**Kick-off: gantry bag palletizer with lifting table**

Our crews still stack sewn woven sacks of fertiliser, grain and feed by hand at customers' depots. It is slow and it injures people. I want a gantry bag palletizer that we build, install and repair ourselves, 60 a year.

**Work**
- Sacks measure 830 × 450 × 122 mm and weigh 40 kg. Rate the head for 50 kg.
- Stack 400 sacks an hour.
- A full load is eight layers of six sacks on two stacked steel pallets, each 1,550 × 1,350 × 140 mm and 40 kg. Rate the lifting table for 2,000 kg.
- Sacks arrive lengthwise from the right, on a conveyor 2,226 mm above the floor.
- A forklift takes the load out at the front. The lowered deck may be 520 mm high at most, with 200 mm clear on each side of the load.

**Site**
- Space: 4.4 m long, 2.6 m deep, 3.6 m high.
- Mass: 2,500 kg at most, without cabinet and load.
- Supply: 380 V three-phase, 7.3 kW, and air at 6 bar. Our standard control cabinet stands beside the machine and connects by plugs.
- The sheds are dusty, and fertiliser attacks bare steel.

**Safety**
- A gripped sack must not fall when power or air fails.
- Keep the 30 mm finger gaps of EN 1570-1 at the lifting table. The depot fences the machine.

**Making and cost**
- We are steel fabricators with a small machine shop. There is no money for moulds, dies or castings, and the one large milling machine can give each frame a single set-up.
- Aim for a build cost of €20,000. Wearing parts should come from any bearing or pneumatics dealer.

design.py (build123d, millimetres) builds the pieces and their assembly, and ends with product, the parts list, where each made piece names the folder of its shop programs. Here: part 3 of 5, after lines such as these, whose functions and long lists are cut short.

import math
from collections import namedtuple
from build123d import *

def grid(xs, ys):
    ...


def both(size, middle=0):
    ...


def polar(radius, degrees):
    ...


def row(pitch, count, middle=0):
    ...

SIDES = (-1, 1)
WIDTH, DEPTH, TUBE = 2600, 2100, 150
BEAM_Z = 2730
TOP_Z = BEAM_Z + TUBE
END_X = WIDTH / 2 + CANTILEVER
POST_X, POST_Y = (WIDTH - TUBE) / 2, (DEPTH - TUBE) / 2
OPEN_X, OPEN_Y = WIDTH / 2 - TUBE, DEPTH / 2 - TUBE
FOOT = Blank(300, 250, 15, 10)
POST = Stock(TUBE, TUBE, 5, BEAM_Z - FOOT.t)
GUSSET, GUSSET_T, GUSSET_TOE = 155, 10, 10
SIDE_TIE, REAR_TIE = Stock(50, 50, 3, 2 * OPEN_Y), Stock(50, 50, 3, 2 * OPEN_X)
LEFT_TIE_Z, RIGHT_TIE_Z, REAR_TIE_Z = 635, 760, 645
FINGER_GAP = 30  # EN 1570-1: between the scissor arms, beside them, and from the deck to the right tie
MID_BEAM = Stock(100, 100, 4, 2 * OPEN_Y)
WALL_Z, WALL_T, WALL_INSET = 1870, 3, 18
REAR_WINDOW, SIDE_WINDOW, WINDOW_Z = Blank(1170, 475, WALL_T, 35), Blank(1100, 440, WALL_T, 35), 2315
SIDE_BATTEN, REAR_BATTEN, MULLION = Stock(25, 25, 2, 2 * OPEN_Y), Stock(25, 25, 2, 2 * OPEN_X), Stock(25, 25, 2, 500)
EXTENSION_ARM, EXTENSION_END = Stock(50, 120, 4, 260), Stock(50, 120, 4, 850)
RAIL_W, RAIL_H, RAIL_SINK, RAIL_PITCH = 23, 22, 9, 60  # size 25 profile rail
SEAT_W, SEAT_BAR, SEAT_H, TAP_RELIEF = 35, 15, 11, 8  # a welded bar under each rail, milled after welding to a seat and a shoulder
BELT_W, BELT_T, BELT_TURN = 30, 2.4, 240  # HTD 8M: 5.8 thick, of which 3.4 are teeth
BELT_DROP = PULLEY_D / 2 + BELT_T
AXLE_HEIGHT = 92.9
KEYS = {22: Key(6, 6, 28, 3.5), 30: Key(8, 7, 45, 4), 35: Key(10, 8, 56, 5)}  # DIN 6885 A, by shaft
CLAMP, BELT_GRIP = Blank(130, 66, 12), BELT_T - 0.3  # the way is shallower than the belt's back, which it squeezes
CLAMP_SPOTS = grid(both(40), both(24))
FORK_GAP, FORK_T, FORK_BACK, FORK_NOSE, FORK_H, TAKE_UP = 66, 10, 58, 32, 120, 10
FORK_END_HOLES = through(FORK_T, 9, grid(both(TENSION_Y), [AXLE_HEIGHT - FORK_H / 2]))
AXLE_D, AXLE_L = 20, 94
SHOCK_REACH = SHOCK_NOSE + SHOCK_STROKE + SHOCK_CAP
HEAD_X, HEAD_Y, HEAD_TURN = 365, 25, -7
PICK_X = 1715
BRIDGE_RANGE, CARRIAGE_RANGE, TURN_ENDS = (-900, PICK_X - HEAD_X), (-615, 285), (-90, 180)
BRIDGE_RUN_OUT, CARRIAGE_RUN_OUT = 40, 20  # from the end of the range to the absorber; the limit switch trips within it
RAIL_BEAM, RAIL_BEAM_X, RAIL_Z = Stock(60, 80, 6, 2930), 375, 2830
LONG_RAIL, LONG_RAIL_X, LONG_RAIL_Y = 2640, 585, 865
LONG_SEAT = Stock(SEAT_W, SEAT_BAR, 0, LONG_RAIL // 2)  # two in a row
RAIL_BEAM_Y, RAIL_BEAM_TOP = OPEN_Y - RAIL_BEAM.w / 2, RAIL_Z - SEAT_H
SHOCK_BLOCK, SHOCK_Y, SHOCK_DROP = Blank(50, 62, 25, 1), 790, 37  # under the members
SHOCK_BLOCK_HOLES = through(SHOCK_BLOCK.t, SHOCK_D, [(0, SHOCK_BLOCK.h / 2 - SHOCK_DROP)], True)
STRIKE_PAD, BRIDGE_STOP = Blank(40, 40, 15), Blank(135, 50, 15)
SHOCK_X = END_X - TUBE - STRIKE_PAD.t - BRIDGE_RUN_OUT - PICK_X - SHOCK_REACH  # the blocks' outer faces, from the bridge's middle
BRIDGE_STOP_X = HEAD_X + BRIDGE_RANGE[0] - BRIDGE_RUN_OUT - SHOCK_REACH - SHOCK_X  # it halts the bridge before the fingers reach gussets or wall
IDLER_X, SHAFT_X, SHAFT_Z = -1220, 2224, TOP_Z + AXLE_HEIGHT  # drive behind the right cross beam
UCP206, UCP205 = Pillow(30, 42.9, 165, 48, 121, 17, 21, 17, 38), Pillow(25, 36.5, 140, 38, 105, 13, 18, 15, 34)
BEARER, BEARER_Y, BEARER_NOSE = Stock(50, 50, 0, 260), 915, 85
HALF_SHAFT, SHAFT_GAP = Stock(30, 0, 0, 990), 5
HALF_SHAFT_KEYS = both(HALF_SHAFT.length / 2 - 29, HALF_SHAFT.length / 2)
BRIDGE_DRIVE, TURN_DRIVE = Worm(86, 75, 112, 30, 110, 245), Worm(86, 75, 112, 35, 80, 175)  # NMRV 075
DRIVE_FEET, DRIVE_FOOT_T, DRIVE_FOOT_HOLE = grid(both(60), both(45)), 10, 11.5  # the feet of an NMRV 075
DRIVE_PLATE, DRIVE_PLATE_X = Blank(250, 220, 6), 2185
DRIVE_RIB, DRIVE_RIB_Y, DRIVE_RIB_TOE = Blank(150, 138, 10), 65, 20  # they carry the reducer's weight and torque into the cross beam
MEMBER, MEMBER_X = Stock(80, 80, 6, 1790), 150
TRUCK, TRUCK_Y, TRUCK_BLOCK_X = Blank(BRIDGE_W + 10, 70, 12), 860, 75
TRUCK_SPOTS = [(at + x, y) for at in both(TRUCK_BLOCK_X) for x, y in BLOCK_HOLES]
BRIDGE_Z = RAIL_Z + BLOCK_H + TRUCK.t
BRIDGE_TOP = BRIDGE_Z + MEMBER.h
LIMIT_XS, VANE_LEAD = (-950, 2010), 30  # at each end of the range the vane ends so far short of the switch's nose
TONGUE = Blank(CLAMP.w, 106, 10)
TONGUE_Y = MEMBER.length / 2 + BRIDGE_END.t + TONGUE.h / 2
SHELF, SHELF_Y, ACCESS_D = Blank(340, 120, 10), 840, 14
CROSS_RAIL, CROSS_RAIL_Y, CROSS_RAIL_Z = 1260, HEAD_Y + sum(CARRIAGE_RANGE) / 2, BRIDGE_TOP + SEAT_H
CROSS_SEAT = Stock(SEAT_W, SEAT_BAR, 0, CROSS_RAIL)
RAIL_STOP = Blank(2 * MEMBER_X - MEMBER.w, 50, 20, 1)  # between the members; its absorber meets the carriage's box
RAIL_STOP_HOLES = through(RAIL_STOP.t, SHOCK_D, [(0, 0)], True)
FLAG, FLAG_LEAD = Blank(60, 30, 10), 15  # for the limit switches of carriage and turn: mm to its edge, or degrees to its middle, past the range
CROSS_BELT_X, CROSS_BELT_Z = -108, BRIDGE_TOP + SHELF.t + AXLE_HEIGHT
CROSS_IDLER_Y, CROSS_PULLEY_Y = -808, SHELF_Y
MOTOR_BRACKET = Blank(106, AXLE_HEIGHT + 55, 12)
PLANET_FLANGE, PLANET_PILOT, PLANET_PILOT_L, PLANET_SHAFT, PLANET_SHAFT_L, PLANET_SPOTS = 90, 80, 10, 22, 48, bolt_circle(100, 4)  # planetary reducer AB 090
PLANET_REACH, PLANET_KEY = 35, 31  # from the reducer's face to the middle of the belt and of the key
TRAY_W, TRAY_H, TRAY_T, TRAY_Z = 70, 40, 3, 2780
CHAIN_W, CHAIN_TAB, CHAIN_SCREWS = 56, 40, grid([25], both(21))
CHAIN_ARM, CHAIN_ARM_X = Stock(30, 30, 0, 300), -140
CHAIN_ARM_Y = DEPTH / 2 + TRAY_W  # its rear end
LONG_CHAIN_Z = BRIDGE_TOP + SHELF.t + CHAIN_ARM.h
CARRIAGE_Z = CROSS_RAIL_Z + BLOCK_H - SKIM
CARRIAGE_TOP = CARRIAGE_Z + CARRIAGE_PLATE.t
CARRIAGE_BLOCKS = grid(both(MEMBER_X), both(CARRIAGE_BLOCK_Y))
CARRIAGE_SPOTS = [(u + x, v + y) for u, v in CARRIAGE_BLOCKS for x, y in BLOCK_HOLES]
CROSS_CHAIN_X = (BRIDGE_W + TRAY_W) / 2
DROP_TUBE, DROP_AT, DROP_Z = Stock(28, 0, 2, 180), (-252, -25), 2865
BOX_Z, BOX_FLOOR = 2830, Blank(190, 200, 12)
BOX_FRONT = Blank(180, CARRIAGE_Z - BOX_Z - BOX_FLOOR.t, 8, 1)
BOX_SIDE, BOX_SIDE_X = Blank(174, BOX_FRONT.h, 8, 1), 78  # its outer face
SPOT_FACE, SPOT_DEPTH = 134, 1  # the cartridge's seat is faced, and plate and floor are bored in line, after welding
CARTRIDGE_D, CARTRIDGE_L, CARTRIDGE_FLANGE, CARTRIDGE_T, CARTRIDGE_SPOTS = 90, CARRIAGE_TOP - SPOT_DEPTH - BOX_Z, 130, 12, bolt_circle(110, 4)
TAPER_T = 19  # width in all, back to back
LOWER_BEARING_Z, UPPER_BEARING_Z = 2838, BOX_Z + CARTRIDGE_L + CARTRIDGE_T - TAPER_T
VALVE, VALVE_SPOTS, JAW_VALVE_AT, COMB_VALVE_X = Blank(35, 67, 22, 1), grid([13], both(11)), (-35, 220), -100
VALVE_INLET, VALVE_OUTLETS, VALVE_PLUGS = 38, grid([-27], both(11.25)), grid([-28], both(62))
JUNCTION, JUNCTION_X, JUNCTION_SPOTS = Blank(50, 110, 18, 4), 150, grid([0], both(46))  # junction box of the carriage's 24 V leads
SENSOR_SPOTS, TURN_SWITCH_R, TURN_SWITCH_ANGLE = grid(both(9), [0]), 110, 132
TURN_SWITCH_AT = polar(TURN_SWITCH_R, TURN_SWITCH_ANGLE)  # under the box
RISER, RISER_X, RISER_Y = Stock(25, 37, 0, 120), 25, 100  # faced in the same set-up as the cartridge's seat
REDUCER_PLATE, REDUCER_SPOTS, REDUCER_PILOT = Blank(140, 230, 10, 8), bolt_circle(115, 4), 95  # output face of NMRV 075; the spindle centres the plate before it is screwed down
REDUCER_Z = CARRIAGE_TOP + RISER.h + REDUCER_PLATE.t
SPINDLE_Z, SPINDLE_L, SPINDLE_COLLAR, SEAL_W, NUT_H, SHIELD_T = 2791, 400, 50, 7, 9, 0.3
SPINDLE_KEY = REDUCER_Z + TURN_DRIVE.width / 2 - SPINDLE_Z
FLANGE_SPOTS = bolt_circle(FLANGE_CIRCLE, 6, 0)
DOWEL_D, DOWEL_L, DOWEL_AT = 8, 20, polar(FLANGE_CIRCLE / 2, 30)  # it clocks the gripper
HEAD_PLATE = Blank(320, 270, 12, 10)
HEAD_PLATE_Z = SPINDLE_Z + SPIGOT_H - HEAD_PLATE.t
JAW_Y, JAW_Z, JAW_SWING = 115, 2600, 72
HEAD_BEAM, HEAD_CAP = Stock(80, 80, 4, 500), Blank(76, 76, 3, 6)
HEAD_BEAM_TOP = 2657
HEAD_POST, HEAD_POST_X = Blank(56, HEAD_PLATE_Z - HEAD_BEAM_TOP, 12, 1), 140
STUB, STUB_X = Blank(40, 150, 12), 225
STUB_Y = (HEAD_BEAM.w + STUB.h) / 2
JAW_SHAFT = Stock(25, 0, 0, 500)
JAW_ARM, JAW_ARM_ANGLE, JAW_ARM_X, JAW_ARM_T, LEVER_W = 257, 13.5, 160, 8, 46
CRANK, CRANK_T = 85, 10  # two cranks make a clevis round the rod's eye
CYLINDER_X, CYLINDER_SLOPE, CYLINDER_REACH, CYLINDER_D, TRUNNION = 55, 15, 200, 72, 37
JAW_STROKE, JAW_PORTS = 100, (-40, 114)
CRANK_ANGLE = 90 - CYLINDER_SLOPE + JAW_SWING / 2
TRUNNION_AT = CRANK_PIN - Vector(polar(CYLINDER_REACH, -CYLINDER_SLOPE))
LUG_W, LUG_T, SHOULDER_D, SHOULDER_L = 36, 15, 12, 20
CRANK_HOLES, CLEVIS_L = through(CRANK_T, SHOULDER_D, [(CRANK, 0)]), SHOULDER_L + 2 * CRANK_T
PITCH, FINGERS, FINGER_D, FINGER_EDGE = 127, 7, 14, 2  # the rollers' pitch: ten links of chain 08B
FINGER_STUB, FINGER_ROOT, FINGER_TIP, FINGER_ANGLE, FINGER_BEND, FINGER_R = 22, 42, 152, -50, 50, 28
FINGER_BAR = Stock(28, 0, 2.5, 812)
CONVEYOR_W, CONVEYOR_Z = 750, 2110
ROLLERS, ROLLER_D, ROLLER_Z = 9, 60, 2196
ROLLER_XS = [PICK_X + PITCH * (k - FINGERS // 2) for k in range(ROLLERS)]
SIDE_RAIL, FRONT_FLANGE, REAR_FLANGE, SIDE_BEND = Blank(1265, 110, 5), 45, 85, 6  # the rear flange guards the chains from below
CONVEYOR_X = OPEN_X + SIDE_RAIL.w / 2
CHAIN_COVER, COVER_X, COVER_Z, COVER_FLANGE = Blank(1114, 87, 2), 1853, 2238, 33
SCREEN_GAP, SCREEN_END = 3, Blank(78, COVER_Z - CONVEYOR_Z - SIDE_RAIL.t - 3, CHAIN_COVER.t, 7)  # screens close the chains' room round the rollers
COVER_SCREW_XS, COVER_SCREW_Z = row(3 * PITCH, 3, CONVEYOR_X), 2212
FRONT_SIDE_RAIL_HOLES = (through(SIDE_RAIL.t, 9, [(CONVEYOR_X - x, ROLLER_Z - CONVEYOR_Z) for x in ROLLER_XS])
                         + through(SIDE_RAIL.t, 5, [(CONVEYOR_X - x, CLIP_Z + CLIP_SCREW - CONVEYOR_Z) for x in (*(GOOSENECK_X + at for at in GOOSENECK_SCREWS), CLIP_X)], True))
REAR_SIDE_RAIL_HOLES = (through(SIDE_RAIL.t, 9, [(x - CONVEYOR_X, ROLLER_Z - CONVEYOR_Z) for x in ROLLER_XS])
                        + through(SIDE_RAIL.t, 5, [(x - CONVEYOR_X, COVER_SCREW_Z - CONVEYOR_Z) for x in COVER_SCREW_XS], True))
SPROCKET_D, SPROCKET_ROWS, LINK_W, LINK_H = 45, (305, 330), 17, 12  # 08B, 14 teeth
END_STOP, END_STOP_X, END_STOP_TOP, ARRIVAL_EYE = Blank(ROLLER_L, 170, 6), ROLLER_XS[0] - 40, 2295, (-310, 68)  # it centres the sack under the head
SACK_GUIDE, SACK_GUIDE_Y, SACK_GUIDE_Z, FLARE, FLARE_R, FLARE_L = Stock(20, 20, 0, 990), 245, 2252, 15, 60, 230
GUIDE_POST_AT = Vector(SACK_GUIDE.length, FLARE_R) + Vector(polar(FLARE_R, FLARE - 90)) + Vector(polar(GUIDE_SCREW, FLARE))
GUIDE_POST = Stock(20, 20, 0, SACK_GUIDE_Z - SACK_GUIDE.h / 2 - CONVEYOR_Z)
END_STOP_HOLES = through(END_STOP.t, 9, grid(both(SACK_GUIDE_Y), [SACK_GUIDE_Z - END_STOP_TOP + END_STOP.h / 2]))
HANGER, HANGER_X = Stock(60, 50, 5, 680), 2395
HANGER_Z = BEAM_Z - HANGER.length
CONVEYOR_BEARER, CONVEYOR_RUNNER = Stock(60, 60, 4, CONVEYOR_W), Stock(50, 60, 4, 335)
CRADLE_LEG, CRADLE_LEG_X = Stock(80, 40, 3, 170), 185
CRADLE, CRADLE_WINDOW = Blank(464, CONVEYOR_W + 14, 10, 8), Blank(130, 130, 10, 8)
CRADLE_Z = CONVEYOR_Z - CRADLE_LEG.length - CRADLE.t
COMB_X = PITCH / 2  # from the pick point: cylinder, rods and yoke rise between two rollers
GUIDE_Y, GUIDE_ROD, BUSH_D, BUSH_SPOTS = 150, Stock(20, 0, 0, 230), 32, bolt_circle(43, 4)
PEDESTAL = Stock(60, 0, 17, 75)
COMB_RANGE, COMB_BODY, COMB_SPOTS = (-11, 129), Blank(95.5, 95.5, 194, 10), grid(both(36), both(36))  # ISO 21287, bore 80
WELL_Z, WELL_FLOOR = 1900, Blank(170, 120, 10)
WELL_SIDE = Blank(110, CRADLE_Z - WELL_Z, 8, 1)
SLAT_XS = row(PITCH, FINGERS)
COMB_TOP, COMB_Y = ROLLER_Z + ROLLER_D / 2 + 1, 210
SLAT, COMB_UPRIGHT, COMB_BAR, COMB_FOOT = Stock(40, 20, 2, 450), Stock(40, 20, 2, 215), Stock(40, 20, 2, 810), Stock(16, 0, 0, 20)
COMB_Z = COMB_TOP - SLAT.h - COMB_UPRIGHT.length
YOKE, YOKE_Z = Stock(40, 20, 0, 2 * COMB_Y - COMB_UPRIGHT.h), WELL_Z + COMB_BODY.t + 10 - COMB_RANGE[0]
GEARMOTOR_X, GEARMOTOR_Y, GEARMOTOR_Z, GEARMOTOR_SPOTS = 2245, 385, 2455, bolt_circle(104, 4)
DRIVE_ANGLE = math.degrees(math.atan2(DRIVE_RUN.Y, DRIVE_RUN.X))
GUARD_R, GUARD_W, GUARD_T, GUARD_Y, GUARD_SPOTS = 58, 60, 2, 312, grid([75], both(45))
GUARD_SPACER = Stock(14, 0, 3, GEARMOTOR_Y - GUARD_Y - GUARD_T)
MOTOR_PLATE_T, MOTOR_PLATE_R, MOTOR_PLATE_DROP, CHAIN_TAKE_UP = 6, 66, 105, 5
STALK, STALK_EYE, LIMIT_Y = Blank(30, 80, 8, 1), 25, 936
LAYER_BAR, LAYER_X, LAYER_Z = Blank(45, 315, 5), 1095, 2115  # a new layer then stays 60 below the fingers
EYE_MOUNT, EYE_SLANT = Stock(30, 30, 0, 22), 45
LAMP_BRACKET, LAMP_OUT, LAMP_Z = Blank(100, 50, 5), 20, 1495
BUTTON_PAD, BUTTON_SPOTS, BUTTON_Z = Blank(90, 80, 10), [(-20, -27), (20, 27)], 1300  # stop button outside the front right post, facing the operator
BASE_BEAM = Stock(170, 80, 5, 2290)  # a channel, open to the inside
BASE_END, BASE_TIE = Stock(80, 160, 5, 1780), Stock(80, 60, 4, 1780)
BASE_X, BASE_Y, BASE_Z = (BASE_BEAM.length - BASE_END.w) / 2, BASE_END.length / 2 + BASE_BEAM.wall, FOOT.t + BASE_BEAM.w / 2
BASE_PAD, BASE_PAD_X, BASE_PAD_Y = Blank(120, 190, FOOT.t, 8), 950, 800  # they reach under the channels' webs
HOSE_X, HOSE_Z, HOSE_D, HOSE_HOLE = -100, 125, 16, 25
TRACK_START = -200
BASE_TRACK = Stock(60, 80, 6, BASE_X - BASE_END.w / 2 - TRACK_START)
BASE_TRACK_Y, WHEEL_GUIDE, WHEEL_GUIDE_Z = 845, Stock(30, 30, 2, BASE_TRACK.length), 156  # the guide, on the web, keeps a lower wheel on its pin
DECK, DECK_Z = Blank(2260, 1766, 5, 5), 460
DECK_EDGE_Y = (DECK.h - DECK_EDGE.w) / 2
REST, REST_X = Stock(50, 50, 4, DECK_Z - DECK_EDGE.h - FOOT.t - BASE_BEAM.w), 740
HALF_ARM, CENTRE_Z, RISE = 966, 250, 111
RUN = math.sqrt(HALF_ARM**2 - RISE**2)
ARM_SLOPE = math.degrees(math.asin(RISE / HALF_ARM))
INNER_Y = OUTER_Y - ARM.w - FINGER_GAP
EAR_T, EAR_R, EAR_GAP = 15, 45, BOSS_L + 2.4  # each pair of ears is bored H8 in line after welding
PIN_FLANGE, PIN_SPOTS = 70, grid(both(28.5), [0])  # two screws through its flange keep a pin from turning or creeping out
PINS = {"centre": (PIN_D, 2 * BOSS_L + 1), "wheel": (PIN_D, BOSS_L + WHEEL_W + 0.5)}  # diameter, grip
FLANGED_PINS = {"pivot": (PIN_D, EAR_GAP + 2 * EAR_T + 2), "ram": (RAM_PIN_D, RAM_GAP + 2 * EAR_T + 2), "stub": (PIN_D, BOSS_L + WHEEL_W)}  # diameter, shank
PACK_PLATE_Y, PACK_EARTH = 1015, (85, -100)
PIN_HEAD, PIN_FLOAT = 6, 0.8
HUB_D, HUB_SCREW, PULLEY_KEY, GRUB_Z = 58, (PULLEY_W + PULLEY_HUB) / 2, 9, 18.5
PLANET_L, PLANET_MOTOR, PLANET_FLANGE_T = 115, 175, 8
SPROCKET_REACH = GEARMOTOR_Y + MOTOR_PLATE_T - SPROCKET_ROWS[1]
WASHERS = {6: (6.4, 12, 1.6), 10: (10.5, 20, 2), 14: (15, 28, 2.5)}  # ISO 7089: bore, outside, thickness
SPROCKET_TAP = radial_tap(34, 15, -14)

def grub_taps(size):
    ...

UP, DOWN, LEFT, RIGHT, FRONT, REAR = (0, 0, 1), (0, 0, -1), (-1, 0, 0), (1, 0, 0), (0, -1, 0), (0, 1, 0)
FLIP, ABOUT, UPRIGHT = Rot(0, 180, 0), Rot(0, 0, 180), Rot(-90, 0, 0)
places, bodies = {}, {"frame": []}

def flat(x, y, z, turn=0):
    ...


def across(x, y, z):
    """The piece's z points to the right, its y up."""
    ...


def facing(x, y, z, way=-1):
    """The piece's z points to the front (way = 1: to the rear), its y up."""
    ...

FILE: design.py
def put(piece, body, *where):
    """Places copies of a piece on a body, and gives their names."""
    first = len(places.setdefault(piece, []))
    places[piece] += where
    names = [f"{piece}-{first + k + 1}" for k in range(len(where))]
    bodies.setdefault(body, []).extend(names)
    return names


def screws(size, body, seats, spots, z=0):
    return put(f"Screw {size}", body, *[seat * Pos(x, y, z) for seat in seats for x, y in spots])


def place_of(name):
    piece, _, number = name.rpartition("-")
    return places[piece][int(number) - 1]


def point(place, x=0, y=0, z=0):
    return tuple((place * Pos(x, y, z)).position)


def way(place, x=0, y=0, z=1):
    return tuple(round(part, 6) for part in Vector(point(place, x, y, z)) - place.position)


def fit(names, source=UP, travel=200):
    """A step of assembly for each copy."""
    return [{"put": [name], "from": source, "travel": travel} for name in names]


def insert(names, travel=100, side=1):
    """Steps for copies that come along their own z; those that come the same way share one."""
    ways = {}
    for name in names:
        ways.setdefault(way(place_of(name), 0, 0, side), []).append(name)
    return [{"put": alike, "from": source, "travel": travel} for source, alike in ways.items()]


def bolted(size, body, seats, spots, z=0, travel=100):
    """Steps for screws on washers."""
    d = int(size[1:].partition("x")[0])
    washers = put(f"Washer M{d}", body, *[seat * Pos(x, y, z) for seat in seats for x, y in spots])
    return insert(washers, travel) + insert(screws(size, body, seats, spots, z + WASHERS[d][2]), travel)


def units(fixed, moving, source=UP, travel=200):
    """A step for each bought unit of two pieces."""
    return [{"put": list(pair), "from": source, "travel": travel} for pair in zip(fixed, moving)]


def aside(name, steps, source=UP, travel=400):
    return [{"group": name, "steps": steps}, {"put": [f"@{name}"], "from": source, "travel": travel}]


def screw_rails(body, seats, length, blocks):
    """The rails' screws go in from each end in turn, with the blocks pushed out of the way."""
    names = screws("M6x20", body, seats, grid(row(RAIL_PITCH, length // RAIL_PITCH), [0]), RAIL_H - RAIL_SINK)
    along, middle = Vector(way(seats[0], 1, 0, 0)), Vector(HEAD_X, HEAD_Y)
    return [{"put": [name for name in names if side * (place_of(name).position - middle).dot(along) > 0], "from": UP, "travel": 100,
             "aside": {block: tuple(along * -side * 200) for block in blocks}} for side in SIDES]


def seat_bars(piece, body, rails, length, bar):
    """The bars under two rails, the second rail to the first's +y, with their shoulders outward."""
    return put(piece, body, *[rail * turn * across(x - bar.length / 2, 0, SEAT_BAR / 2 - SEAT_H)
                              for rail, turn in zip(rails, (ABOUT, Pos())) for x in row(bar.length, length // bar.length)])


def absorbers(body, seats):
    """Steps that screw a shock absorber into the face at each seat, and lock it."""
    pairs = zip(put("Shock absorber", body, *seats), put("Absorber plunger", body, *seats))
    return [{"put": list(pair), "from": way(seat), "travel": 90} for pair, seat in zip(pairs, seats)] + insert(put("Absorber nut", body, *seats), 75)


def hinge(name, on, moves, at, axis, limits=None):
    return {"name": name, "type": "hinge", "on": on, "moves": moves, "at": at, "axis": axis, **({"range": limits} if limits else {})}


def slide(name, on, moves, at, axis, limits):
    return {**hinge(name, on, moves, at, axis, limits), "type": "slide"}


seams, joins, joints, loops, couples, drives = [], [], [], [], [], []


def weld(pieces, *others):
    """MIG fillets wherever these copies meet those."""
    seams.extend((one, other) for one in pieces for group in others for other in group)


def join(ones, others, how):
    joins.extend([one, other, how] for one, other in zip(ones, others))


def fork(body, seats, base):
    """An idler in its fork at each seat: the steps that weld the fork, and those that fit the idler."""
    cheeks = put("Fork cheek", body, *[seat * Pos(0, 0, z) for seat in seats for z in (FORK_GAP / 2, -FORK_GAP / 2 - FORK_T)])
    backs = [seat * Pos(-FORK_BACK, FORK_H / 2 - AXLE_HEIGHT, 0) * Rot(0, -90, 0) for seat in seats]
    ends = put("Fork end", body, *backs)
    weld(cheeks, ends, base)
    weld(ends, base)
    bearings = put("Idler bearing", body, *seats)
    wheels = [put("Idler", f"{body} idler {k + 1}", seat)[0] for k, seat in enumerate(seats)]
    joints.extend(hinge(f"{body} idler {k + 1}", body, f"{body} idler {k + 1}", point(seat), way(seat)) for k, seat in enumerate(seats))
    axles = put("Idler axle", body, *[seat * Pos(0, 0, -AXLE_L / 2) for seat in seats])
    tension = screws("M8x80", body, backs, [hole.at[:2] for hole in FORK_END_HOLES], FORK_T)
    return fit(cheeks + ends), units(bearings, wheels) + insert(axles, 110) + insert(tension)


def keyed_pulley(piece, key, body, bore, seats, key_z, screw_z):
    keys = put(key, body, *[seat * Pos(0, bore / 2, key_z) for seat in seats])
    wheels = put(piece, body, *seats)
    grubs = put("Set screw M6x12", body, *[seat * Pos(0, bore / 2 + KEYS[bore].h - KEYS[bore].depth + 12, screw_z) * UPRIGHT for seat in seats])
    return fit(keys, UP, 30) + insert(wheels, 70, -1) + insert(grubs, 30)


def pillow_blocks(kind, size, fixed, moving, seats, screw):
    """Housings and inner rings, and the steps for their bolts and grub screws."""
    grubs = put("Set screw M6x6", moving, *[seat * Plane(tap.at, z_dir=-Vector(tap.along)).location for seat in seats for tap in grub_taps(size)])
    bolts = bolted(screw, fixed, [seat * UPRIGHT for seat in seats], grid(both(size.bolts / 2), [0]), size.foot - size.height, 50)
    return put(f"{kind} pillow block", fixed, *seats), put(f"{kind} bearing ring", moving, *seats), bolts + insert(grubs, 15)


def pins(kind, body, at, head_y):
    """A pin on each side of the table, pushed inward until its head meets the face at head_y, and its circlip."""
    d, grip = PINS[kind]
    seats = [facing(at[0], side * head_y, at[2], -side) * Pos(0, 0, -PIN_HEAD) for side in SIDES]
    rings = put(f"Circlip {d}", body, *[seat * Pos(0, 0, PIN_HEAD + grip + PIN_FLOAT + 0.05) for seat in seats])
    shanks = put(f"{kind.capitalize()} pin", body, *seats)
    join(rings, shanks, "snap")
    return insert(shanks, grip + 20, -1) + insert(rings, 15)


def flanged_pins(kind, body, axis, flange_y, outward=1):
    """A pin on each side of the table, pushed outward (-1: inward) until its flange meets the face at flange_y, and its screws."""
    seats = [axis * turn * Pos(0, 0, outward * flange_y - PIN_HEAD) for turn in (Pos(), FLIP)]
    return insert(put(f"{kind.capitalize()} pin", body, *seats), FLANGED_PINS[kind][1] + 20, -1) + insert(screws("M6x16", body, [seat * FLIP for seat in seats], PIN_SPOTS), 30)


def clevis_pin(body, seat, length):
    """A shoulder screw through both cheeks of a fork that starts at the seat, and its lock nut."""
    return insert(put(f"Shoulder screw {length}", body, seat), length + 18) + insert(put("Pin nut", body, seat * FLIP), 18)


def eye_mount(seat):
    block = seat * Rot(0, EYE_SLANT, 0)
    return put("Eye mount", "frame", block), block * Pos(0, 0, EYE_MOUNT.length)


def sensors(piece, seats, body="frame"):
    return insert(put(piece, body, *seats), 40) + insert(screws("M4x20", body, seats, SENSOR_SPOTS, 16), 30)


# ---------------------------------------------------------------- frame, walls and rail beams
corners = grid(both(POST_X), both(POST_Y))
beam_z = BEAM_Z + TUBE / 2
feet = put("Foot", "frame", *[flat(x, y, 0) for x, y in corners])
posts = put("Post", "frame", *[flat(x, y, FOOT.t) for x, y in corners])
long_beams = put("Long beam", "frame", *[across(-WIDTH / 2, y, beam_z) for y in both(POST_Y)])
cross_beams = put("Cross beam", "frame", *[facing(x, OPEN_Y, beam_z) for x in (-POST_X, END_X - TUBE / 2)])
beam_caps = put("Beam cap", "frame", *[end for y in both(POST_Y) for end in (across(END_X, y, beam_z), across(-WIDTH / 2, y, beam_z) * FLIP)])
knees = [(x, y, turn) for y in both(POST_Y) for x, turn in ((-POST_X, 0), (POST_X, 0), (POST_X, 180), (-POST_X, math.copysign(90, -y)))]
gussets = put("Gusset", "frame", *[flat(x, y, BEAM_Z, turn) * Pos(TUBE / 2, -GUSSET_T / 2, 0) * UPRIGHT for x, y, turn in knees])
# The left and rear ties lie at the posts' outer faces, a hand's gap from the deck
ties = put("Side tie", "frame", facing((SIDE_TIE.w - WIDTH) / 2, OPEN_Y, LEFT_TIE_Z), facing((DECK.w + SIDE_TIE.w) / 2 + FINGER_GAP, OPEN_Y, RIGHT_TIE_Z))
ties += put("Rear tie", "frame", across(-OPEN_X, (DEPTH - REAR_TIE.w) / 2, REAR_TIE_Z))
mid_beam = put("Mid beam", "frame", facing(OPEN_X + MID_BEAM.w / 2, OPEN_Y, CONVEYOR_Z - MID_BEAM.h / 2))
wall_x, wall_y, sill_z = WALL_INSET - WIDTH / 2, DEPTH / 2 - WALL_INSET, WALL_Z + SIDE_TIE.h / 2
batten_zs = both((MULLION.length + MULLION.h) / 2, WINDOW_Z)
side_wall, rear_wall = put("Side wall", "frame", across(wall_x - WALL_T, 0, WALL_Z)), put("Rear wall", "frame", facing(0, wall_y, WALL_Z, 1))
side_bars = put("Side sill", "frame", facing(wall_x + SIDE_TIE.w / 2, OPEN_Y, sill_z))
side_bars += put("Side batten", "frame", *[facing(wall_x + MULLION.w / 2, OPEN_Y, z) for z in batten_zs])
rear_bars = put("Rear sill", "frame", across(-OPEN_X, wall_y - REAR_TIE.w / 2, sill_z))
rear_bars += put("Rear batten", "frame", *[across(-OPEN_X, wall_y - MULLION.w / 2, z) for z in batten_zs])
mullion_z = WINDOW_Z - MULLION.length / 2
side_mullions = put("Mullion", "frame", *[flat(wall_x + MULLION.w / 2, y, mullion_z) for y in both(SIDE_WINDOW.w / 2 + MULLION.w)])
rear_mullions = put("Mullion", "frame", *[flat(x, wall_y - MULLION.w / 2, mullion_z) for x in both(REAR_WINDOW.w / 2 + MULLION.w)])
extension_z = BEAM_Z + EXTENSION_ARM.h / 2
extension_arms = put("Extension arm", "frame", *[across(END_X, y, extension_z) for y in both((CONVEYOR_W + EXTENSION_ARM.w) / 2, HEAD_Y)])
extension_end = put("Extension end", "frame", facing(END_X + EXTENSION_ARM.length + EXTENSION_END.w / 2, HEAD_Y + EXTENSION_END.length / 2, extension_z))
rail_beam_seats = [across(RAIL_BEAM_X - RAIL_BEAM.length / 2, y, RAIL_BEAM_TOP - RAIL_BEAM.h / 2) for y in both(RAIL_BEAM_Y)]
rail_beams = put("Front rail beam", "frame", rail_beam_seats[0]) + put("Rear rail beam", "frame", rail_beam_seats[1])
rail_beam_caps = put("Rail beam cap", "frame", *[seat * end for seat in rail_beam_seats for end in (FLIP, Pos(0, 0, RAIL_BEAM.length))])
long_rail_seats = [flat(LONG_RAIL_X, y, RAIL_Z) for y in both(LONG_RAIL_Y)]
long_seats = seat_bars("Long rail seat", "frame", long_rail_seats, LONG_RAIL, LONG_SEAT)
bridge_stops = put("Bridge stop", "frame", across(BRIDGE_STOP_X - BRIDGE_STOP.t, -OPEN_Y, RAIL_BEAM_TOP), across(BRIDGE_STOP_X, OPEN_Y, RAIL_BEAM_TOP) * FLIP)
strike_pads = put("Strike pad", "frame", *[across(END_X - TUBE, y, BRIDGE_Z - SHOCK_DROP) * FLIP for y in both(SHOCK_Y)])
bearers = put("Bearer", "frame", *[across(SHAFT_X + BEARER_NOSE - BEARER.length, y, TOP_Z + BEARER.h / 2) for y in both(BEARER_Y)])
drive_plate = put("Drive plate", "frame", flat(DRIVE_PLATE_X, 0, TOP_Z))
drive_ribs = put("Drive rib", "frame", *[facing(END_X, y + DRIVE_RIB.t / 2, TOP_Z) for y in both(DRIVE_RIB_Y)])
tray_y = (DEPTH + TRAY_W) / 2
long_tray = put("Long tray", "frame", across(-WIDTH / 2, tray_y, TRAY_Z))
stalk_seats = [facing(x, LIMIT_Y, TOP_Z + STALK.h / 2) for x in LIMIT_XS]
stalks = put("Stalk", "frame", *stalk_seats)
layer_seat = facing(LAYER_X, wall_y - MULLION.w, WALL_Z + REAR_TIE.h + LAYER_BAR.h / 2)
layer_bar = put("Layer bar", "frame", layer_seat)
layer_mount, layer_eye = eye_mount(layer_seat * Pos(0, LAYER_Z - layer_seat.position.Z, LAYER_BAR.t) * ABOUT)
lamp_seat = flat((WIDTH + LAMP_BRACKET.w) / 2, OPEN_Y + LAMP_BRACKET.h, LAMP_Z)
lamp_bracket = put("Lamp bracket", "frame", lamp_seat)
button_seat = facing((WIDTH + BUTTON_PAD.w) / 2, -OPEN_Y - 3 * POST.wall, BUTTON_Z)
button_pad = put("Button pad", "frame", button_seat)
idler_seats = [facing(IDLER_X, y, SHAFT_Z) for y in both(POST_Y)]
weld_long_forks, fit_long_idlers = fork("frame", idler_seats, long_beams)
weld(posts, feet, long_beams, gussets, ties, mid_beam, side_bars[:1], rear_bars[:1], side_wall, rear_wall, lamp_bracket, button_pad)
weld(long_beams, cross_beams, beam_caps, [g for k, g in enumerate(gussets) if k % 4 < 3], rail_beams, bridge_stops, bearers, long_tray, stalks)
weld(cross_beams, gussets[3::4], extension_arms, drive_plate, drive_ribs, strike_pads)
weld(drive_plate, drive_ribs)
weld(side_wall, side_bars, side_mullions)
weld(rear_wall, rear_bars, rear_mullions)
weld(extension_end, extension_arms)
weld(rail_beams, bridge_stops, rail_beam_caps, long_seats)
weld(layer_bar, rear_bars, layer_mount)
# The top frame is welded by itself; both rail seats are milled and tapped in one set-up before it goes onto the posts
top_frame = aside("top frame", fit(long_beams + cross_beams + rail_beams + rail_beam_caps) + insert(beam_caps + strike_pads) + fit(drive_ribs, RIGHT)
                  + fit(long_seats + bridge_stops + bearers + drive_plate + long_tray + stalks) + weld_long_forks)
weld_frame = (fit(feet + posts + ties + mid_beam + side_bars + rear_bars) + top_frame + fit(side_wall, LEFT) + fit(rear_wall, REAR)
              + fit(side_mullions, RIGHT) + fit(rear_mullions + layer_bar + layer_mount, FRONT) + [{"put": [name], "from": way(place_of(name), 1, 0, 0), "travel": 250} for name in gussets]
              + fit(extension_arms + extension_end + lamp_bracket + button_pad, RIGHT))

# ---------------------------------------------------------------- pick conveyor
conveyor_front, conveyor_rear = both(CONVEYOR_W / 2, HEAD_Y)
pick = flat(PICK_X, HEAD_Y, 0)
comb = pick * Pos(COMB_X, 0, 0)
hanger = put("Hanger", "frame", flat(HANGER_X, conveyor_rear + HANGER.h / 2, HANGER_Z))
bearer_z = CONVEYOR_Z - CONVEYOR_BEARER.h / 2
conveyor_bearer = put("Conveyor bearer", "frame", facing(HANGER_X, conveyor_rear, bearer_z))
runners = put("Conveyor runner", "frame", *[across(HANGER_X - CONVEYOR_BEARER.w / 2 - CONVEYOR_RUNNER.length, y, bearer_z)
                                            for y in both((CONVEYOR_W - CONVEYOR_RUNNER.w) / 2, HEAD_Y)])
rail_seats = [facing(CONVEYOR_X, conveyor_front, CONVEYOR_Z, 1), facing(CONVEYOR_X, conveyor_rear, CONVEYOR_Z)]
side_rails = put("Front side rail", "frame", rail_seats[0]) + put("Rear side rail", "frame", rail_seats[1])
stop_seat = across(END_STOP_X - END_STOP.t, HEAD_Y, END_STOP_TOP - END_STOP.h / 2)
end_stop = put("End stop", "frame", stop_seat)
arrival_mount, arrival_eye = eye_mount(stop_seat * Pos(*ARRIVAL_EYE, END_STOP.t))
guide_posts = put("Guide post", "frame", *[flat(END_STOP_X + GUIDE_POST_AT.X, y, CONVEYOR_Z) for y in both(SACK_GUIDE_Y + GUIDE_POST_AT.Y, HEAD_Y)])
legs = put("Cradle leg", "frame", *[pick * Pos(x, y, CRADLE_Z + CRADLE.t) for x, y in grid(both(CRADLE_LEG_X), both((CONVEYOR_W - CRADLE_LEG.h) / 2))])
cradle = put("Cradle", "frame", pick * Pos(0, 0, CRADLE_Z))
well_sides = put("Well side", "frame", *[comb * Rot(0, 0, turn) * across(CRADLE_WINDOW.w / 2 + 5, 0, WELL_Z + WELL_SIDE.h / 2) for turn in (0, 180)])
well_floor = put("Well floor", "frame", comb * Pos(0, 0, WELL_Z - WELL_FLOOR.t))
motor_seat = facing(GEARMOTOR_X, HEAD_Y + GEARMOTOR_Y + MOTOR_PLATE_T, GEARMOTOR_Z)
motor_plate = put("Motor plate", "frame", motor_seat)
pedestals = put("Pedestal", "frame", *[comb * Pos(0, y, CRADLE_Z + CRADLE.t) for y in both(GUIDE_Y)])
screen_y = conveyor_rear - REAR_FLANGE + CHAIN_COVER.t
screen_seat = facing(COVER_X, screen_y, ROLLER_Z)
screens = put("Lower screen", "frame", screen_seat)
screens += put("Screen end", "frame", across(COVER_X + CHAIN_COVER.w / 2 - SCREEN_END.t, screen_y + SCREEN_END.w / 2, CONVEYOR_Z + SIDE_RAIL.t + SCREEN_END.h / 2))
weld(hanger, extension_arms, conveyor_bearer, motor_plate)
weld(side_rails, mid_beam, conveyor_bearer, runners, end_stop, legs, screens)
weld(end_stop, arrival_mount)
weld(conveyor_bearer, runners, guide_posts)
weld(cradle, legs, well_sides, pedestals)
weld(well_floor, well_sides)
weld_conveyor = (fit(hanger + conveyor_bearer + runners, DOWN) + fit(guide_posts + side_rails + end_stop + screens, UP, 100) + fit(legs + cradle + well_sides + well_floor, DOWN)
                 + fit(pedestals) + fit(motor_plate, REAR) + fit(arrival_mount, RIGHT))

comb_bars = put("Comb bar", "comb", *[comb * across(-COMB_BAR.length / 2, y, COMB_Z - COMB_BAR.h / 2) for y in both(COMB_Y)])
uprights = put("Comb upright", "comb", *[comb * Pos(x, y, COMB_Z) for x, y in grid(SLAT_XS, both(COMB_Y))])
slats = put("Comb slat", "comb", *[comb * facing(x, SLAT.length / 2, COMB_TOP - SLAT.h / 2) for x in SLAT_XS])
comb_feet = put("Comb foot", "comb", *[pick * Pos(x, y, COMB_Z - COMB_BAR.h - COMB_FOOT.length) for x, y in grid(both(COMB_X), both(COMB_Y))])
yoke_seat = comb * Pos(0, 0, YOKE_Z)
yoke = put("Yoke", "comb", yoke_seat * facing(0, YOKE.length / 2, YOKE.h / 2))
weld(uprights, comb_bars, slats, yoke)
weld(comb_feet, comb_bars)
guide_rods = put("Guide rod", "comb", *[yoke_seat * Pos(0, y, -GUIDE_ROD.length) for y in both(GUIDE_Y)])
bush_seats = [place_of(name) * Pos(0, 0, PEDESTAL.length) for name in pedestals]
well, comb_valve = comb * Pos(0, 0, WELL_Z), pick * Pos(COMB_VALVE_X, 0, CRADLE_Z) * FLIP
fit_comb = (units(put("Comb cylinder", "frame", well * ABOUT), put("Comb piston", "comb", well))
            + insert(screws("M10x25", "frame", [well * FLIP], COMB_SPOTS, WELL_FLOOR.t))
            + fit(put("Ball bush", "frame", *bush_seats)) + insert(screws("M5x16", "frame", bush_seats, BUSH_SPOTS, 8))
            + insert(put("Air valve", "frame", comb_valve)) + insert(screws("M4x30", "frame", [comb_valve], VALVE_SPOTS, VALVE.t))
            + aside("comb", fit(comb_bars + uprights) + fit(comb_feet, DOWN) + fit(yoke, UP, 250) + fit(slats) + fit(guide_rods, DOWN)
                    + insert(screws("M8x30", "comb", [yoke_seat], grid([0], both(GUIDE_Y)), YOKE.h), 40))
            + insert(screws("M12x35", "comb", [yoke_seat], [(0, 0)], YOKE.h), 45))
joints.append(slide("comb", "frame", "comb", point(yoke_seat), UP, COMB_RANGE))

roller_seats = [facing(x, HEAD_Y, ROLLER_Z) for x in ROLLER_XS]
rollers = [put("Roller", f"roller {k + 1}", seat)[0] for k, seat in enumerate(roller_seats)]
joints += [hinge(f"roller {k + 1}", "frame", f"roller {k + 1}", point(seat), FRONT) for k, seat in enumerate(roller_seats)]
joints.append(hinge("conveyor", "frame", "conveyor shaft", point(motor_seat), FRONT))
sprocket_seat = motor_seat * Pos(0, 0, SPROCKET_REACH)
chains = put("Roller chain", "frame", *[seat * Pos(0, 0, -SPROCKET_ROWS[1 - k % 2]) for k, seat in enumerate(roller_seats[:-1])])
chains += put("Drive chain", "frame", sprocket_seat * Rot(0, 0, DRIVE_ANGLE))
sprocket = put("Sprocket", "conveyor shaft", sprocket_seat)
for k, (driver, joint) in enumerate(zip(rollers[1:] + sprocket, [f"roller {n}" for n in range(2, ROLLERS + 1)] + ["conveyor"])):
    couples.insert(0, {"follows": f"roller {k + 1}", "drive": joint, "between": [rollers[k], driver], "belt": chains[k]})
guard_seat = facing(GEARMOTOR_X, HEAD_Y + GUARD_Y + GUARD_T, GEARMOTOR_Z) * Rot(0, 0, DRIVE_ANGLE)
guard_face, guard_rim = put("Guard face", "frame", guard_seat), put("Guard rim", "frame", guard_seat * Pos(0, 0, -GUARD_W))
spacers = put("Guard spacer", "frame", *[guard_seat * Pos(x, y, -GUARD_SPACER.length) for x, y in GUARD_SPOTS])
weld(guard_face, guard_rim, spacers)
cover, upper_screen = put("Chain cover", "frame", Pos(COVER_X, conveyor_rear + CHAIN_COVER.t, COVER_Z) * Rot(180, 0, 0)), put("Upper screen", "frame", screen_seat)
weld(cover, upper_screen)
axles = put("Roller axle", "frame", *roller_seats)
fit_rollers = (units(axles[:1], rollers[:1], way(Rot(0, 20, 0)), 120) + units(axles[1:], rollers[1:], UP, 80)
               + insert(put("Roller bolt", "frame", *[seat * Pos(*hole.at[:2]) * FLIP for seat, holes in zip(rail_seats, (FRONT_SIDE_RAIL_HOLES, REAR_SIDE_RAIL_HOLES))
                                                      for hole in holes[:ROLLERS]]), 30)
               + units(put("Gearmotor", "frame", motor_seat), put("Gearmotor shaft", "conveyor shaft", motor_seat), REAR)
               + bolted("M6x20", "frame", [motor_seat], GEARMOTOR_SPOTS, MOTOR_PLATE_T) + insert(sprocket)
               + insert(put("Set screw M6x12", "conveyor shaft", sprocket_seat * Pos(0, 18.5, SPROCKET_TAP[0].at[2]) * UPRIGHT), 30)
               + [{"put": [chain], "in_place": "wound"} for chain in chains[:-1]]
               + [{"group": "chain cover", "steps": fit(upper_screen + cover)}, {"put": ["@chain cover"], "path": [(0, 0, 100), (0, -800, 0)]}]
               + insert(screws("M5x8", "frame", [facing(x, conveyor_rear, COVER_SCREW_Z, 1) for x in COVER_SCREW_XS], [(0, 0)], CHAIN_COVER.t))
               + [{"put": chains[-1:], "in_place": "threaded"}]
               + [{"group": "guard", "steps": fit(guard_face + spacers + guard_rim, REAR)}, {"put": ["@guard"], "path": [(0, -15, 0), way(guard_seat, -60, 0, 0), (0, -200, 0)]}]
               + insert(screws("M6x80", "frame", [guard_seat], GUARD_SPOTS, GUARD_T))
               + fit(put("Sack guide", "frame", *[Pos(END_STOP_X, y, SACK_GUIDE_Z) * Rot(turn, 0, 0) for y, turn in zip(both(SACK_GUIDE_Y, HEAD_Y), (180, 0))]), UP, 100)
               + insert(screws("M8x20", "frame", [stop_seat * FLIP], [hole.at[:2] for hole in END_STOP_HOLES])
                        + screws("M8x30", "frame", [place_of(post) for post in guide_posts], [(0, 0)], GUIDE_POST.length + SACK_GUIDE.h)))

# ---------------------------------------------------------------- bridge and its drive
bridge = flat(HEAD_X, 0, 0)
bridge_ends = [bridge * ABOUT, bridge]
long_rails = put("Long rail", "frame", *long_rail_seats)
long_blocks = put("Long rail block", "bridge", *[flat(x, y, RAIL_Z) for y in both(LONG_RAIL_Y) for x in both(TRUCK_BLOCK_X, HEAD_X)])
trucks = put("Truck", "bridge", *[end * Pos(0, TRUCK_Y, BRIDGE_Z - TRUCK.t) for end in bridge_ends])
members = put("Bridge member", "bridge", *[facing(x, MEMBER.length / 2, BRIDGE_Z + MEMBER.h / 2) for x in both(MEMBER_X, HEAD_X)])
end_plates = [put(piece, "bridge", end * facing(0, MEMBER.length / 2, BRIDGE_Z + MEMBER.h / 2, 1))[0] for piece, end in zip(("Bridge front", "Bridge rear"), bridge_ends)]
tongues = put("Tongue", "bridge", *[end * Pos(0, TONGUE_Y, SHAFT_Z - BELT_DROP - TONGUE.t) for end in bridge_ends])
shelves = put("Shelf", "bridge", *[end * Pos(0, SHELF_Y, BRIDGE_TOP) for end in bridge_ends])
planet_seat = across(HEAD_X + CROSS_BELT_X + PLANET_REACH, CROSS_PULLEY_Y, CROSS_BELT_Z)
motor_bracket = put("Motor bracket", "bridge", planet_seat * Pos(0, 0, -MOTOR_BRACKET.t))
cross_rail_seats = [flat(x, CROSS_RAIL_Y, CROSS_RAIL_Z, 90) for x in both(MEMBER_X, HEAD_X)]
cross_seats = seat_bars("Cross rail seat", "bridge", cross_rail_seats[::-1], CROSS_RAIL, CROSS_SEAT)
block_seats = [end * across(SHOCK_X - SHOCK_BLOCK.t, y, BRIDGE_Z - SHOCK_BLOCK.h / 2) for end in bridge_ends for y in both(SHOCK_Y)]
shock_blocks = put("Absorber block", "bridge", *block_seats)
cross_ends = [flat(HEAD_X, HEAD_Y + end, 0, turn) for end, turn in zip(CARRIAGE_RANGE, (180, 0))]  # y points on past the range
stop_y = BOX_SIDE.w / 2 + BOX_FRONT.t + CARRIAGE_RUN_OUT + SHOCK_REACH + RAIL_STOP.t
stop_seats = [end * facing(0, stop_y, BRIDGE_Z + MEMBER.h / 2) for end in cross_ends]
carriage_stops = put("Rail stop", "bridge", *stop_seats)
shock_seats = [seat * Pos(SHOCK_BLOCK_HOLES[0].at) for seat in block_seats] + [seat * Pos(RAIL_STOP_HOLES[0].at) for seat in stop_seats]
box_z = CARRIAGE_Z - BOX_FRONT.h / 2
carriage_flags = put("Carriage flag", "bridge", *[end * across(RAIL_STOP.w / 2 - FLAG.t, FLAG_LEAD + FLAG.w / 2, box_z) for end in cross_ends])
chain_arm = put("Chain arm", "bridge", facing(HEAD_X + CHAIN_ARM_X, CHAIN_ARM_Y, LONG_CHAIN_Z - CHAIN_ARM.h / 2))
cross_tray = put("Cross tray", "bridge", facing(HEAD_X + CROSS_CHAIN_X, MEMBER.length / 2, BRIDGE_Z))
cross_idler_seat = across(HEAD_X + CROSS_BELT_X, CROSS_IDLER_Y, CROSS_BELT_Z)
weld_cross_fork, fit_cross_idler = fork("bridge", [cross_idler_seat], shelves)
weld(members, trucks, end_plates, shelves, cross_seats, shock_blocks, carriage_stops, carriage_flags, cross_tray)
weld(tongues, end_plates)
weld(shelves, motor_bracket, chain_arm)
clamp_seats = [end * Pos(0, POST_Y, SHAFT_Z - BELT_DROP) for end in bridge_ends]

fit_bridge = ([{"put": [rail, *long_blocks[2 * k:2 * k + 2]], "from": UP, "travel": 200} for k, rail in enumerate(long_rails)]
              + screw_rails("frame", long_rail_seats, LONG_RAIL, long_blocks)
              + aside("bridge", fit(trucks + members + end_plates + tongues + carriage_stops + carriage_flags + cross_seats + shelves + motor_bracket + chain_arm + cross_tray)
                      + fit(shock_blocks, DOWN) + weld_cross_fork + absorbers("bridge", shock_seats))
              + bolted("M6x20", "bridge", [end * Pos(0, LONG_RAIL_Y, 0) for end in bridge_ends], TRUCK_SPOTS, BRIDGE_Z, 120))

worm_seat = facing(SHAFT_X, 0, SHAFT_Z)
shaft_seats = [facing(SHAFT_X, side * SHAFT_GAP, SHAFT_Z, side) for side in SIDES]
housings, rings, fasten = pillow_blocks("Shaft", UCP206, "frame", "cross shaft", [facing(SHAFT_X, side * BEARER_Y, SHAFT_Z, -side) for side in SIDES], "M14x40")
half_shafts = put("Half shaft", "cross shaft", *shaft_seats)
inner_keys = put("Key", "cross shaft", *[seat * Pos(0, HALF_SHAFT.w / 2, HALF_SHAFT_KEYS[0]) for seat in shaft_seats])
foot_seats = [flat(SHAFT_X + x, y, SHAFT_Z - BRIDGE_DRIVE.half + DRIVE_FOOT_T) for x, y in DRIVE_FEET]
foot_nuts = put("Washer M10", "frame", *foot_seats) + put("Pin nut", "frame", *[seat * Pos(0, 0, WASHERS[10][2]) for seat in foot_seats])
fit_bridge_drive = (fit(put("Drive shim", "frame", flat(SHAFT_X, 0, TOP_Z + DRIVE_PLATE.t)))
                    + units(put("Bridge drive", "frame", worm_seat), put("Bridge drive wheel", "cross shaft", worm_seat))
                    + fit(foot_nuts[::2], FRONT, 40) + fit(foot_nuts[1::2], REAR, 40)
                    + insert(screws("M10x35", "frame", [flat(SHAFT_X, 0, TOP_Z) * FLIP], DRIVE_FEET), 250))
for k, side in enumerate((FRONT, REAR)):
    fit_bridge_drive += aside(f"half shaft {k + 1}", fit([half_shafts[k], inner_keys[k]]), side, 100) + units([housings[k]], [rings[k]], side, 120)
long_belts = put("Long belt", "frame", *idler_seats)
fit_bridge_drive += (fasten
                     + keyed_pulley("Shaft pulley", "Key", "cross shaft", HALF_SHAFT.w, [facing(SHAFT_X, side * POST_Y, SHAFT_Z, -side) for side in SIDES], PULLEY_KEY, HUB_SCREW)
                     + fit_long_idlers + [{"put": [belt], "in_place": "wound"} for belt in long_belts]
                     + fit(put("Belt clamp", "bridge", *clamp_seats), UP, 20) + bolted("M6x20", "bridge", clamp_seats, CLAMP_SPOTS, CLAMP.t, 30))
joints += [slide("bridge", "frame", "bridge", (HEAD_X, LONG_RAIL_Y, RAIL_Z + RAIL_H), RIGHT, BRIDGE_RANGE),
           hinge("cross shaft", "frame", "cross shaft", point(worm_seat), FRONT)]

# ---------------------------------------------------------------- carriage and its drive
carriage = flat(HEAD_X, HEAD_Y, 0)
deck_of_carriage = carriage * Pos(0, 0, CARRIAGE_TOP)
cross_rails = put("Cross rail", "bridge", *cross_rail_seats)
cross_blocks = put("Cross rail block", "carriage", *[carriage * flat(x, y, CROSS_RAIL_Z, 90) for x, y in CARRIAGE_BLOCKS])
carriage_plate = put("Carriage plate", "carriage", carriage * Pos(0, 0, CARRIAGE_Z))
box_fronts = put("Box front", "carriage", *[carriage * facing(0, side * BOX_SIDE.w / 2, box_z, side) for side in SIDES])
box_sides = put("Box side", "carriage", *[carriage * Rot(0, 0, turn) * across(BOX_SIDE_X - BOX_SIDE.t, 0, box_z) for turn in (0, 180)])
box_floor = put("Box floor", "carriage", carriage * Pos(0, 0, BOX_Z))
risers = put("Riser", "carriage", *[deck_of_carriage * across(-RISER.length / 2, y, RISER.h / 2) for y in both(RISER_Y)])
drop_tube = put("Drop tube", "carriage", carriage * Pos(*DROP_AT, DROP_Z))
weld(carriage_plate, box_fronts, box_sides, risers, drop_tube)
weld(box_floor, box_fronts, box_sides)
weld(box_fronts, box_sides)
cartridge = put("Cartridge", "carriage", carriage * Pos(0, 0, BOX_Z))
taper_seats = [carriage * Pos(0, 0, LOWER_BEARING_Z + TAPER_T) * FLIP, carriage * Pos(0, 0, UPPER_BEARING_Z)]
cups, cones = put("Taper cup", "carriage", *taper_seats), put("Taper cone", "head", *taper_seats)
seal = put("Shaft seal", "carriage", carriage * Pos(0, 0, BOX_Z))
join(cups + seal, cartridge * 3, "press")
tube_bushes = put("Cable bush", "carriage", carriage * Pos(*DROP_AT, DROP_Z) * FLIP, carriage * Pos(*DROP_AT, DROP_Z + DROP_TUBE.length))
join(tube_bushes, drop_tube * 2, "press")
jaw_valve, junction = deck_of_carriage * Pos(JAW_VALVE_AT), deck_of_carriage * Pos(JUNCTION_X, 0, 0)
non_return_seat = jaw_valve * across(VALVE_INLET, 0, VALVE.t / 2)
air_valve, non_return = put("Air valve", "carriage", jaw_valve), put("Non-return valve", "carriage", non_return_seat)
join(non_return, air_valve, "press")
carriage_eyes, turn_eye = [place_of(side) * Pos(0, 0, BOX_SIDE.t) for side in box_sides], carriage * Pos(*TURN_SWITCH_AT, BOX_Z) * FLIP
cross_clamp = deck_of_carriage * flat(CROSS_BELT_X, 0, 0, 90)
cross_chain_seat = deck_of_carriage * flat(CROSS_CHAIN_X, 0, 0, 90)
cross_belt = put("Cross belt", "bridge", cross_idler_seat)
fit_carriage = ([{"put": [rail, *cross_blocks[2 * k:2 * k + 2]], "from": UP, "travel": 200} for k, rail in enumerate(cross_rails)]
                + screw_rails("bridge", cross_rail_seats, CROSS_RAIL, cross_blocks)
                + aside("carriage", fit(carriage_plate + risers + drop_tube) + fit(box_fronts + box_sides + box_floor, DOWN) + fit(cartridge)
                        + insert(screws("M8x25", "carriage", [deck_of_carriage], CARTRIDGE_SPOTS, CARTRIDGE_T - SPOT_DEPTH))
                        + units(cups[:1], cones[:1], DOWN) + fit(seal, DOWN) + units(cups[1:], cones[1:]) + sensors("Carriage switch", [*carriage_eyes, turn_eye], "carriage"))
                + bolted("M6x20", "carriage", [deck_of_carriage], CARRIAGE_SPOTS)
                + insert(tube_bushes) + insert(air_valve) + insert(screws("M4x30", "carriage", [jaw_valve], VALVE_SPOTS, VALVE.t)) + insert(non_return, 30)
                + insert(put("Junction box", "carriage", junction)) + insert(screws("M4x30", "carriage", [junction], JUNCTION_SPOTS, JUNCTION.t))
                + insert(put("Cross cable chain", "carriage", cross_chain_seat), 50) + insert(screws("M6x12", "carriage", [cross_chain_seat], CHAIN_SCREWS, 4))
                + units(put("Carriage drive", "bridge", planet_seat), put("Carriage drive shaft", "carriage pulley", planet_seat), RIGHT)
                + insert(screws("M6x30", "bridge", [planet_seat * FLIP], PLANET_SPOTS, MOTOR_BRACKET.t), 40)
                + [{"put": put("Nut M6", "bridge", planet_seat * Pos(x, y, PLANET_FLANGE_T)), "path": [(20, 0, 0), (0, math.copysign(100, x), 0)]} for x, y in PLANET_SPOTS]
                + keyed_pulley("Motor pulley", "Motor key", "carriage pulley", PLANET_SHAFT, [planet_seat * Pos(0, 0, -PLANET_REACH)], PLANET_REACH - PLANET_KEY, 0)
                + fit_cross_idler + [{"put": cross_belt, "in_place": "wound"}]
                + fit(put("Belt clamp", "carriage", cross_clamp), UP, 20) + bolted("M6x20", "carriage", [cross_clamp], CLAMP_SPOTS, CLAMP.t, 30))
joints += [slide("carriage", "bridge", "carriage", (HEAD_X + MEMBER_X, HEAD_Y, CROSS_RAIL_Z + RAIL_H), REAR, CARRIAGE_RANGE),
           hinge("carriage pulley", "bridge", "carriage pulley", point(planet_seat), RIGHT)]
couples += [{"follows": "cross shaft", "drive": "bridge", "ratio": 360 / BELT_TURN, "between": ["Shaft pulley-1", "Belt clamp-1"], "belt": "Long belt-1"},
            {"follows": "frame idler 1", "drive": "cross shaft", "between": ["Idler-1", "Shaft pulley-1"], "belt": "Long belt-1"},
            {"follows": "frame idler 2", "drive": "cross shaft", "between": ["Idler-2", "Shaft pulley-2"], "belt": "Long belt-2"},
            {"follows": "carriage pulley", "drive": "carriage", "ratio": 360 / BELT_TURN, "between": ["Motor pulley-1", "Belt clamp-3"], "belt": "Cross belt-1"},
            {"follows": "bridge idler 1", "drive": "carriage pulley", "between": ["Idler-3", "Motor pulley-1"], "belt": "Cross belt-1"}]

# ---------------------------------------------------------------- head and jaws
head = carriage * Rot(0, 0, HEAD_TURN)
halves = {"rear": head, "front": head * ABOUT}
spindle_seat = head * Pos(0, 0, SPINDLE_Z)
spindle, head_flange = put("Spindle", "head", spindle_seat), put("Head flange", "head", spindle_seat)
head_plate = put("Head plate", "head", head * Pos(0, 0, HEAD_PLATE_Z))
head_posts = put("Head post", "head", *[half * across(HEAD_POST_X - HEAD_POST.t / 2, 0, HEAD_BEAM_TOP + HEAD_POST.h / 2) for half in halves.values()])
head_beam_z = HEAD_BEAM_TOP - HEAD_BEAM.h / 2
head_beam = put("Head beam", "head", head * across(-HEAD_BEAM.length / 2, 0, head_beam_z))
head_caps = put("Head cap", "head", *[half * across(HEAD_BEAM.length / 2, 0, head_beam_z) for half in halves.values()])
stubs = put("Stub", "head", *[half * Pos(x, STUB_Y, JAW_Z + UCP205.height) for half in halves.values() for x in both(STUB_X)])
lugs = put("Trunnion lug", "head", *[half * across(x - LUG_T / 2, TRUNNION_AT.X, TRUNNION_AT.Y)
                                     for half in halves.values() for x in both(TRUNNION + SHOULDER_L / 2, CYLINDER_X)])
turn_flags = put("Turn flag", "head", *[head * Rot(0, 0, TURN_SWITCH_ANGLE - end - side * FLAG_LEAD) * Pos(TURN_SWITCH_R, 0, HEAD_PLATE_Z + HEAD_PLATE.t)
                                        for end, side in zip(TURN_ENDS, SIDES)])
dowel = put("Dowel", "head", head * Pos(*DOWEL_AT, HEAD_PLATE_Z + HEAD_PLATE.t - DOWEL_D))
join(dowel, head_flange, "press")
weld(spindle, head_flange)
join(cones, spindle * 2, "glue")
weld(head_plate, head_posts, lugs, turn_flags)
weld(head_beam, head_posts, head_caps, stubs)
build_head = fit(head_plate + lugs + head_posts + head_beam + head_caps + stubs, DOWN) + fit(turn_flags)
flange_bolts = put("Flange bolt", "head", *[head * Pos(x, y, HEAD_PLATE_Z) * FLIP for x, y in FLANGE_SPOTS])  # from below, so that the gripper comes off the spindle in place
build_head += aside("spindle", fit(head_flange + spindle) + fit(dowel, DOWN)) + insert(flange_bolts, 40)
joints.append(hinge("turn", "carriage", "head", point(taper_seats[0]), UP, [end - HEAD_TURN for end in TURN_ENDS]))
cylinder_seats, fit_cylinders = [], []
for side, half in halves.items():
    jaw, barrel, piston = f"{side} jaw", f"{side} cylinder", f"{side} piston"
    pivot = half * across(0, JAW_Y, JAW_Z)
    bar = pivot * Pos(*polar(JAW_ARM, JAW_ARM_ANGLE)) * Rot(0, 0, FINGER_ANGLE)
    trunnion = half * across(CYLINDER_X, TRUNNION_AT.X, TRUNNION_AT.Y) * Rot(0, 0, -CYLINDER_SLOPE)
    crank_pin = trunnion * Pos(CYLINDER_REACH, 0, 0)
    cylinder_seats.append(trunnion)
    shaft = put("Jaw shaft", jaw, pivot * Pos(0, 0, -JAW_SHAFT.length / 2))
    cranks = put("Crank", jaw, *[pivot * flat(0, 0, x - CRANK_T / 2, CRANK_ANGLE) for x in both((SHOULDER_L + CRANK_T) / 2, CYLINDER_X)])
    arms = put("Jaw arm", jaw, *[pivot * flat(0, 0, x - JAW_ARM_T / 2, JAW_ARM_ANGLE) for x in both(JAW_ARM_X)])
    finger_bar = put("Finger bar", jaw, bar * Pos(0, 0, -FINGER_BAR.length / 2))
    fingers = put("Finger", jaw, *[bar * Pos(0, 0, x) for x in row(PITCH, FINGERS)])
    plugs = put("Tube plug", jaw, *[bar * turn * Pos(0, 0, FINGER_BAR.length / 2) for turn in (FLIP, Pos())])
    join(plugs, finger_bar * 2, "press")
    weld(shaft, cranks, arms)
    weld(finger_bar, arms, fingers)
    housings, rings, fasten = pillow_blocks("Jaw", UCP205, "head", jaw, [pivot * ABOUT * turn * Pos(0, 0, STUB_X) for turn in (FLIP, Pos())], "M10x30")
    ends = way(pivot, 0, 0, -1), way(pivot)
    build_head += aside(jaw, fit(shaft + cranks[:1] + arms[:1], ends[0], 350) + fit(cranks[1:] + arms[1:] + finger_bar, ends[1], 800) + fit(fingers, way(bar, 1, 0, 0), 60)
                        + units(housings[:1], rings[:1], ends[0]) + units(housings[1:], rings[1:], ends[1]), DOWN)
    build_head += fasten + insert(plugs, 30)
    cylinder = put("Jaw cylinder", barrel, trunnion) + put("Jaw piston", piston, trunnion)
    fit_cylinders += [{"put": cylinder, "path": [way(half, 0, -200, 0), way(half, 0, -300, 90)]}]
    fit_cylinders += insert(put("Shoulder screw", barrel, *[trunnion * turn * Pos(0, 0, TRUNNION) for turn in (FLIP, Pos())]), 30)
    fit_cylinders += clevis_pin(jaw, crank_pin * Pos(0, 0, -CLEVIS_L / 2), CLEVIS_L)
    joints += [hinge(jaw, "head", jaw, point(pivot), ends[0], (0, JAW_SWING)), hinge(barrel, "head", barrel, point(trunnion), ends[1], (0, 3.8)),
               slide(piston, barrel, piston, point(trunnion, 125), way(trunnion, 1, 0, 0), (0, JAW_STROKE))]
    loops.append({"between": [piston, jaw], "at": point(crank_pin), "axis": ends[1]})
    drives.append({"joint": jaw, "by": cylinder, "rated": 115, "peak": 150, "speed": 180})  # 1870 N at 6 bar on the crank

wheel_seat, reducer_base = head * Pos(0, 0, REDUCER_Z + TURN_DRIVE.width / 2), carriage * Pos(0, 0, REDUCER_Z)
reducer_seat = Plane(wheel_seat.position, x_dir=REAR, z_dir=DOWN).location
fit_head = (aside("head", build_head + fit_cylinders, DOWN, 1000) + fit(put("Bearing shield", "head", head * Pos(0, 0, UPPER_BEARING_Z + TAPER_T)))
            + fit(put("Lock nut", "head", head * Pos(0, 0, UPPER_BEARING_Z + TAPER_T + SHIELD_T)))
            + fit(put("Spindle key", "head", spindle_seat * Pos(0, TURN_DRIVE.bore / 2, SPINDLE_KEY)), way(head, 0, 1, 0), 30)
            + aside("turn drive", fit(put("Reducer plate", "carriage", reducer_base * Pos(0, 0, -REDUCER_PLATE.t)))
                    + units(put("Turn drive", "carriage", reducer_seat), put("Turn drive wheel", "head", wheel_seat))
                    + insert(screws("M8x20", "carriage", [reducer_base * FLIP], REDUCER_SPOTS, REDUCER_PLATE.t)))
            + insert(screws("M8x25", "carriage", [reducer_base], grid(both(RISER_X), both(RISER_Y)))))

# ---------------------------------------------------------------- scissor table
inner, outer = (facing(0, 0, CENTRE_Z) * Rot(0, 0, slope) for slope in (ARM_SLOPE, -ARM_SLOPE))
base_pivot, deck_pivot = point(inner, -HALF_ARM), point(outer, -HALF_ARM)
base_beams = [put(piece, "frame", across(-BASE_BEAM.length / 2, side * BASE_Y, BASE_Z) * Rot(0, 0, side * 90))[0] for piece, side in zip(("Base front", "Base rear"), SIDES)]
base_ends = put("Base end", "frame", *[facing(x, BASE_END.length / 2, BASE_Z) for x in both(BASE_X)])
base_pads = put("Base pad", "frame", *[flat(x, -BASE_PAD_Y, 0, 180) for x in row(BASE_PAD_X, 3)], *[flat(x, BASE_PAD_Y, 0) for x in both(BASE_PAD_X)])
flange_z = FOOT.t + BASE_BEAM.wall
base_tie = put("Base tie", "frame", facing(TRACK_START - BASE_TIE.w / 2, BASE_TIE.length / 2, flange_z + BASE_TIE.h / 2))
base_tracks = put("Base track", "frame", *[across(TRACK_START, y, flange_z + BASE_TRACK.h / 2) for y in both(BASE_TRACK_Y)])
wheel_guides = put("Wheel guide", "frame", *[across(TRACK_START, y, WHEEL_GUIDE_Z) for y in both((BASE_END.length - WHEEL_GUIDE.w) / 2)])
base_ears = put("Base ear", "frame", *[facing(-RUN, y + EAR_T / 2, base_pivot[2]) for at in both(INNER_Y) for y in both((EAR_GAP + EAR_T) / 2, at)])
rests = put("Deck rest", "frame", *[flat(x, y, FOOT.t + BASE_BEAM.w) for x, y in grid(both(REST_X), both(DECK_EDGE_Y))])
pack_plate = put("Pack plate", "frame", flat(HOSE_X, PACK_PLATE_Y, 0))
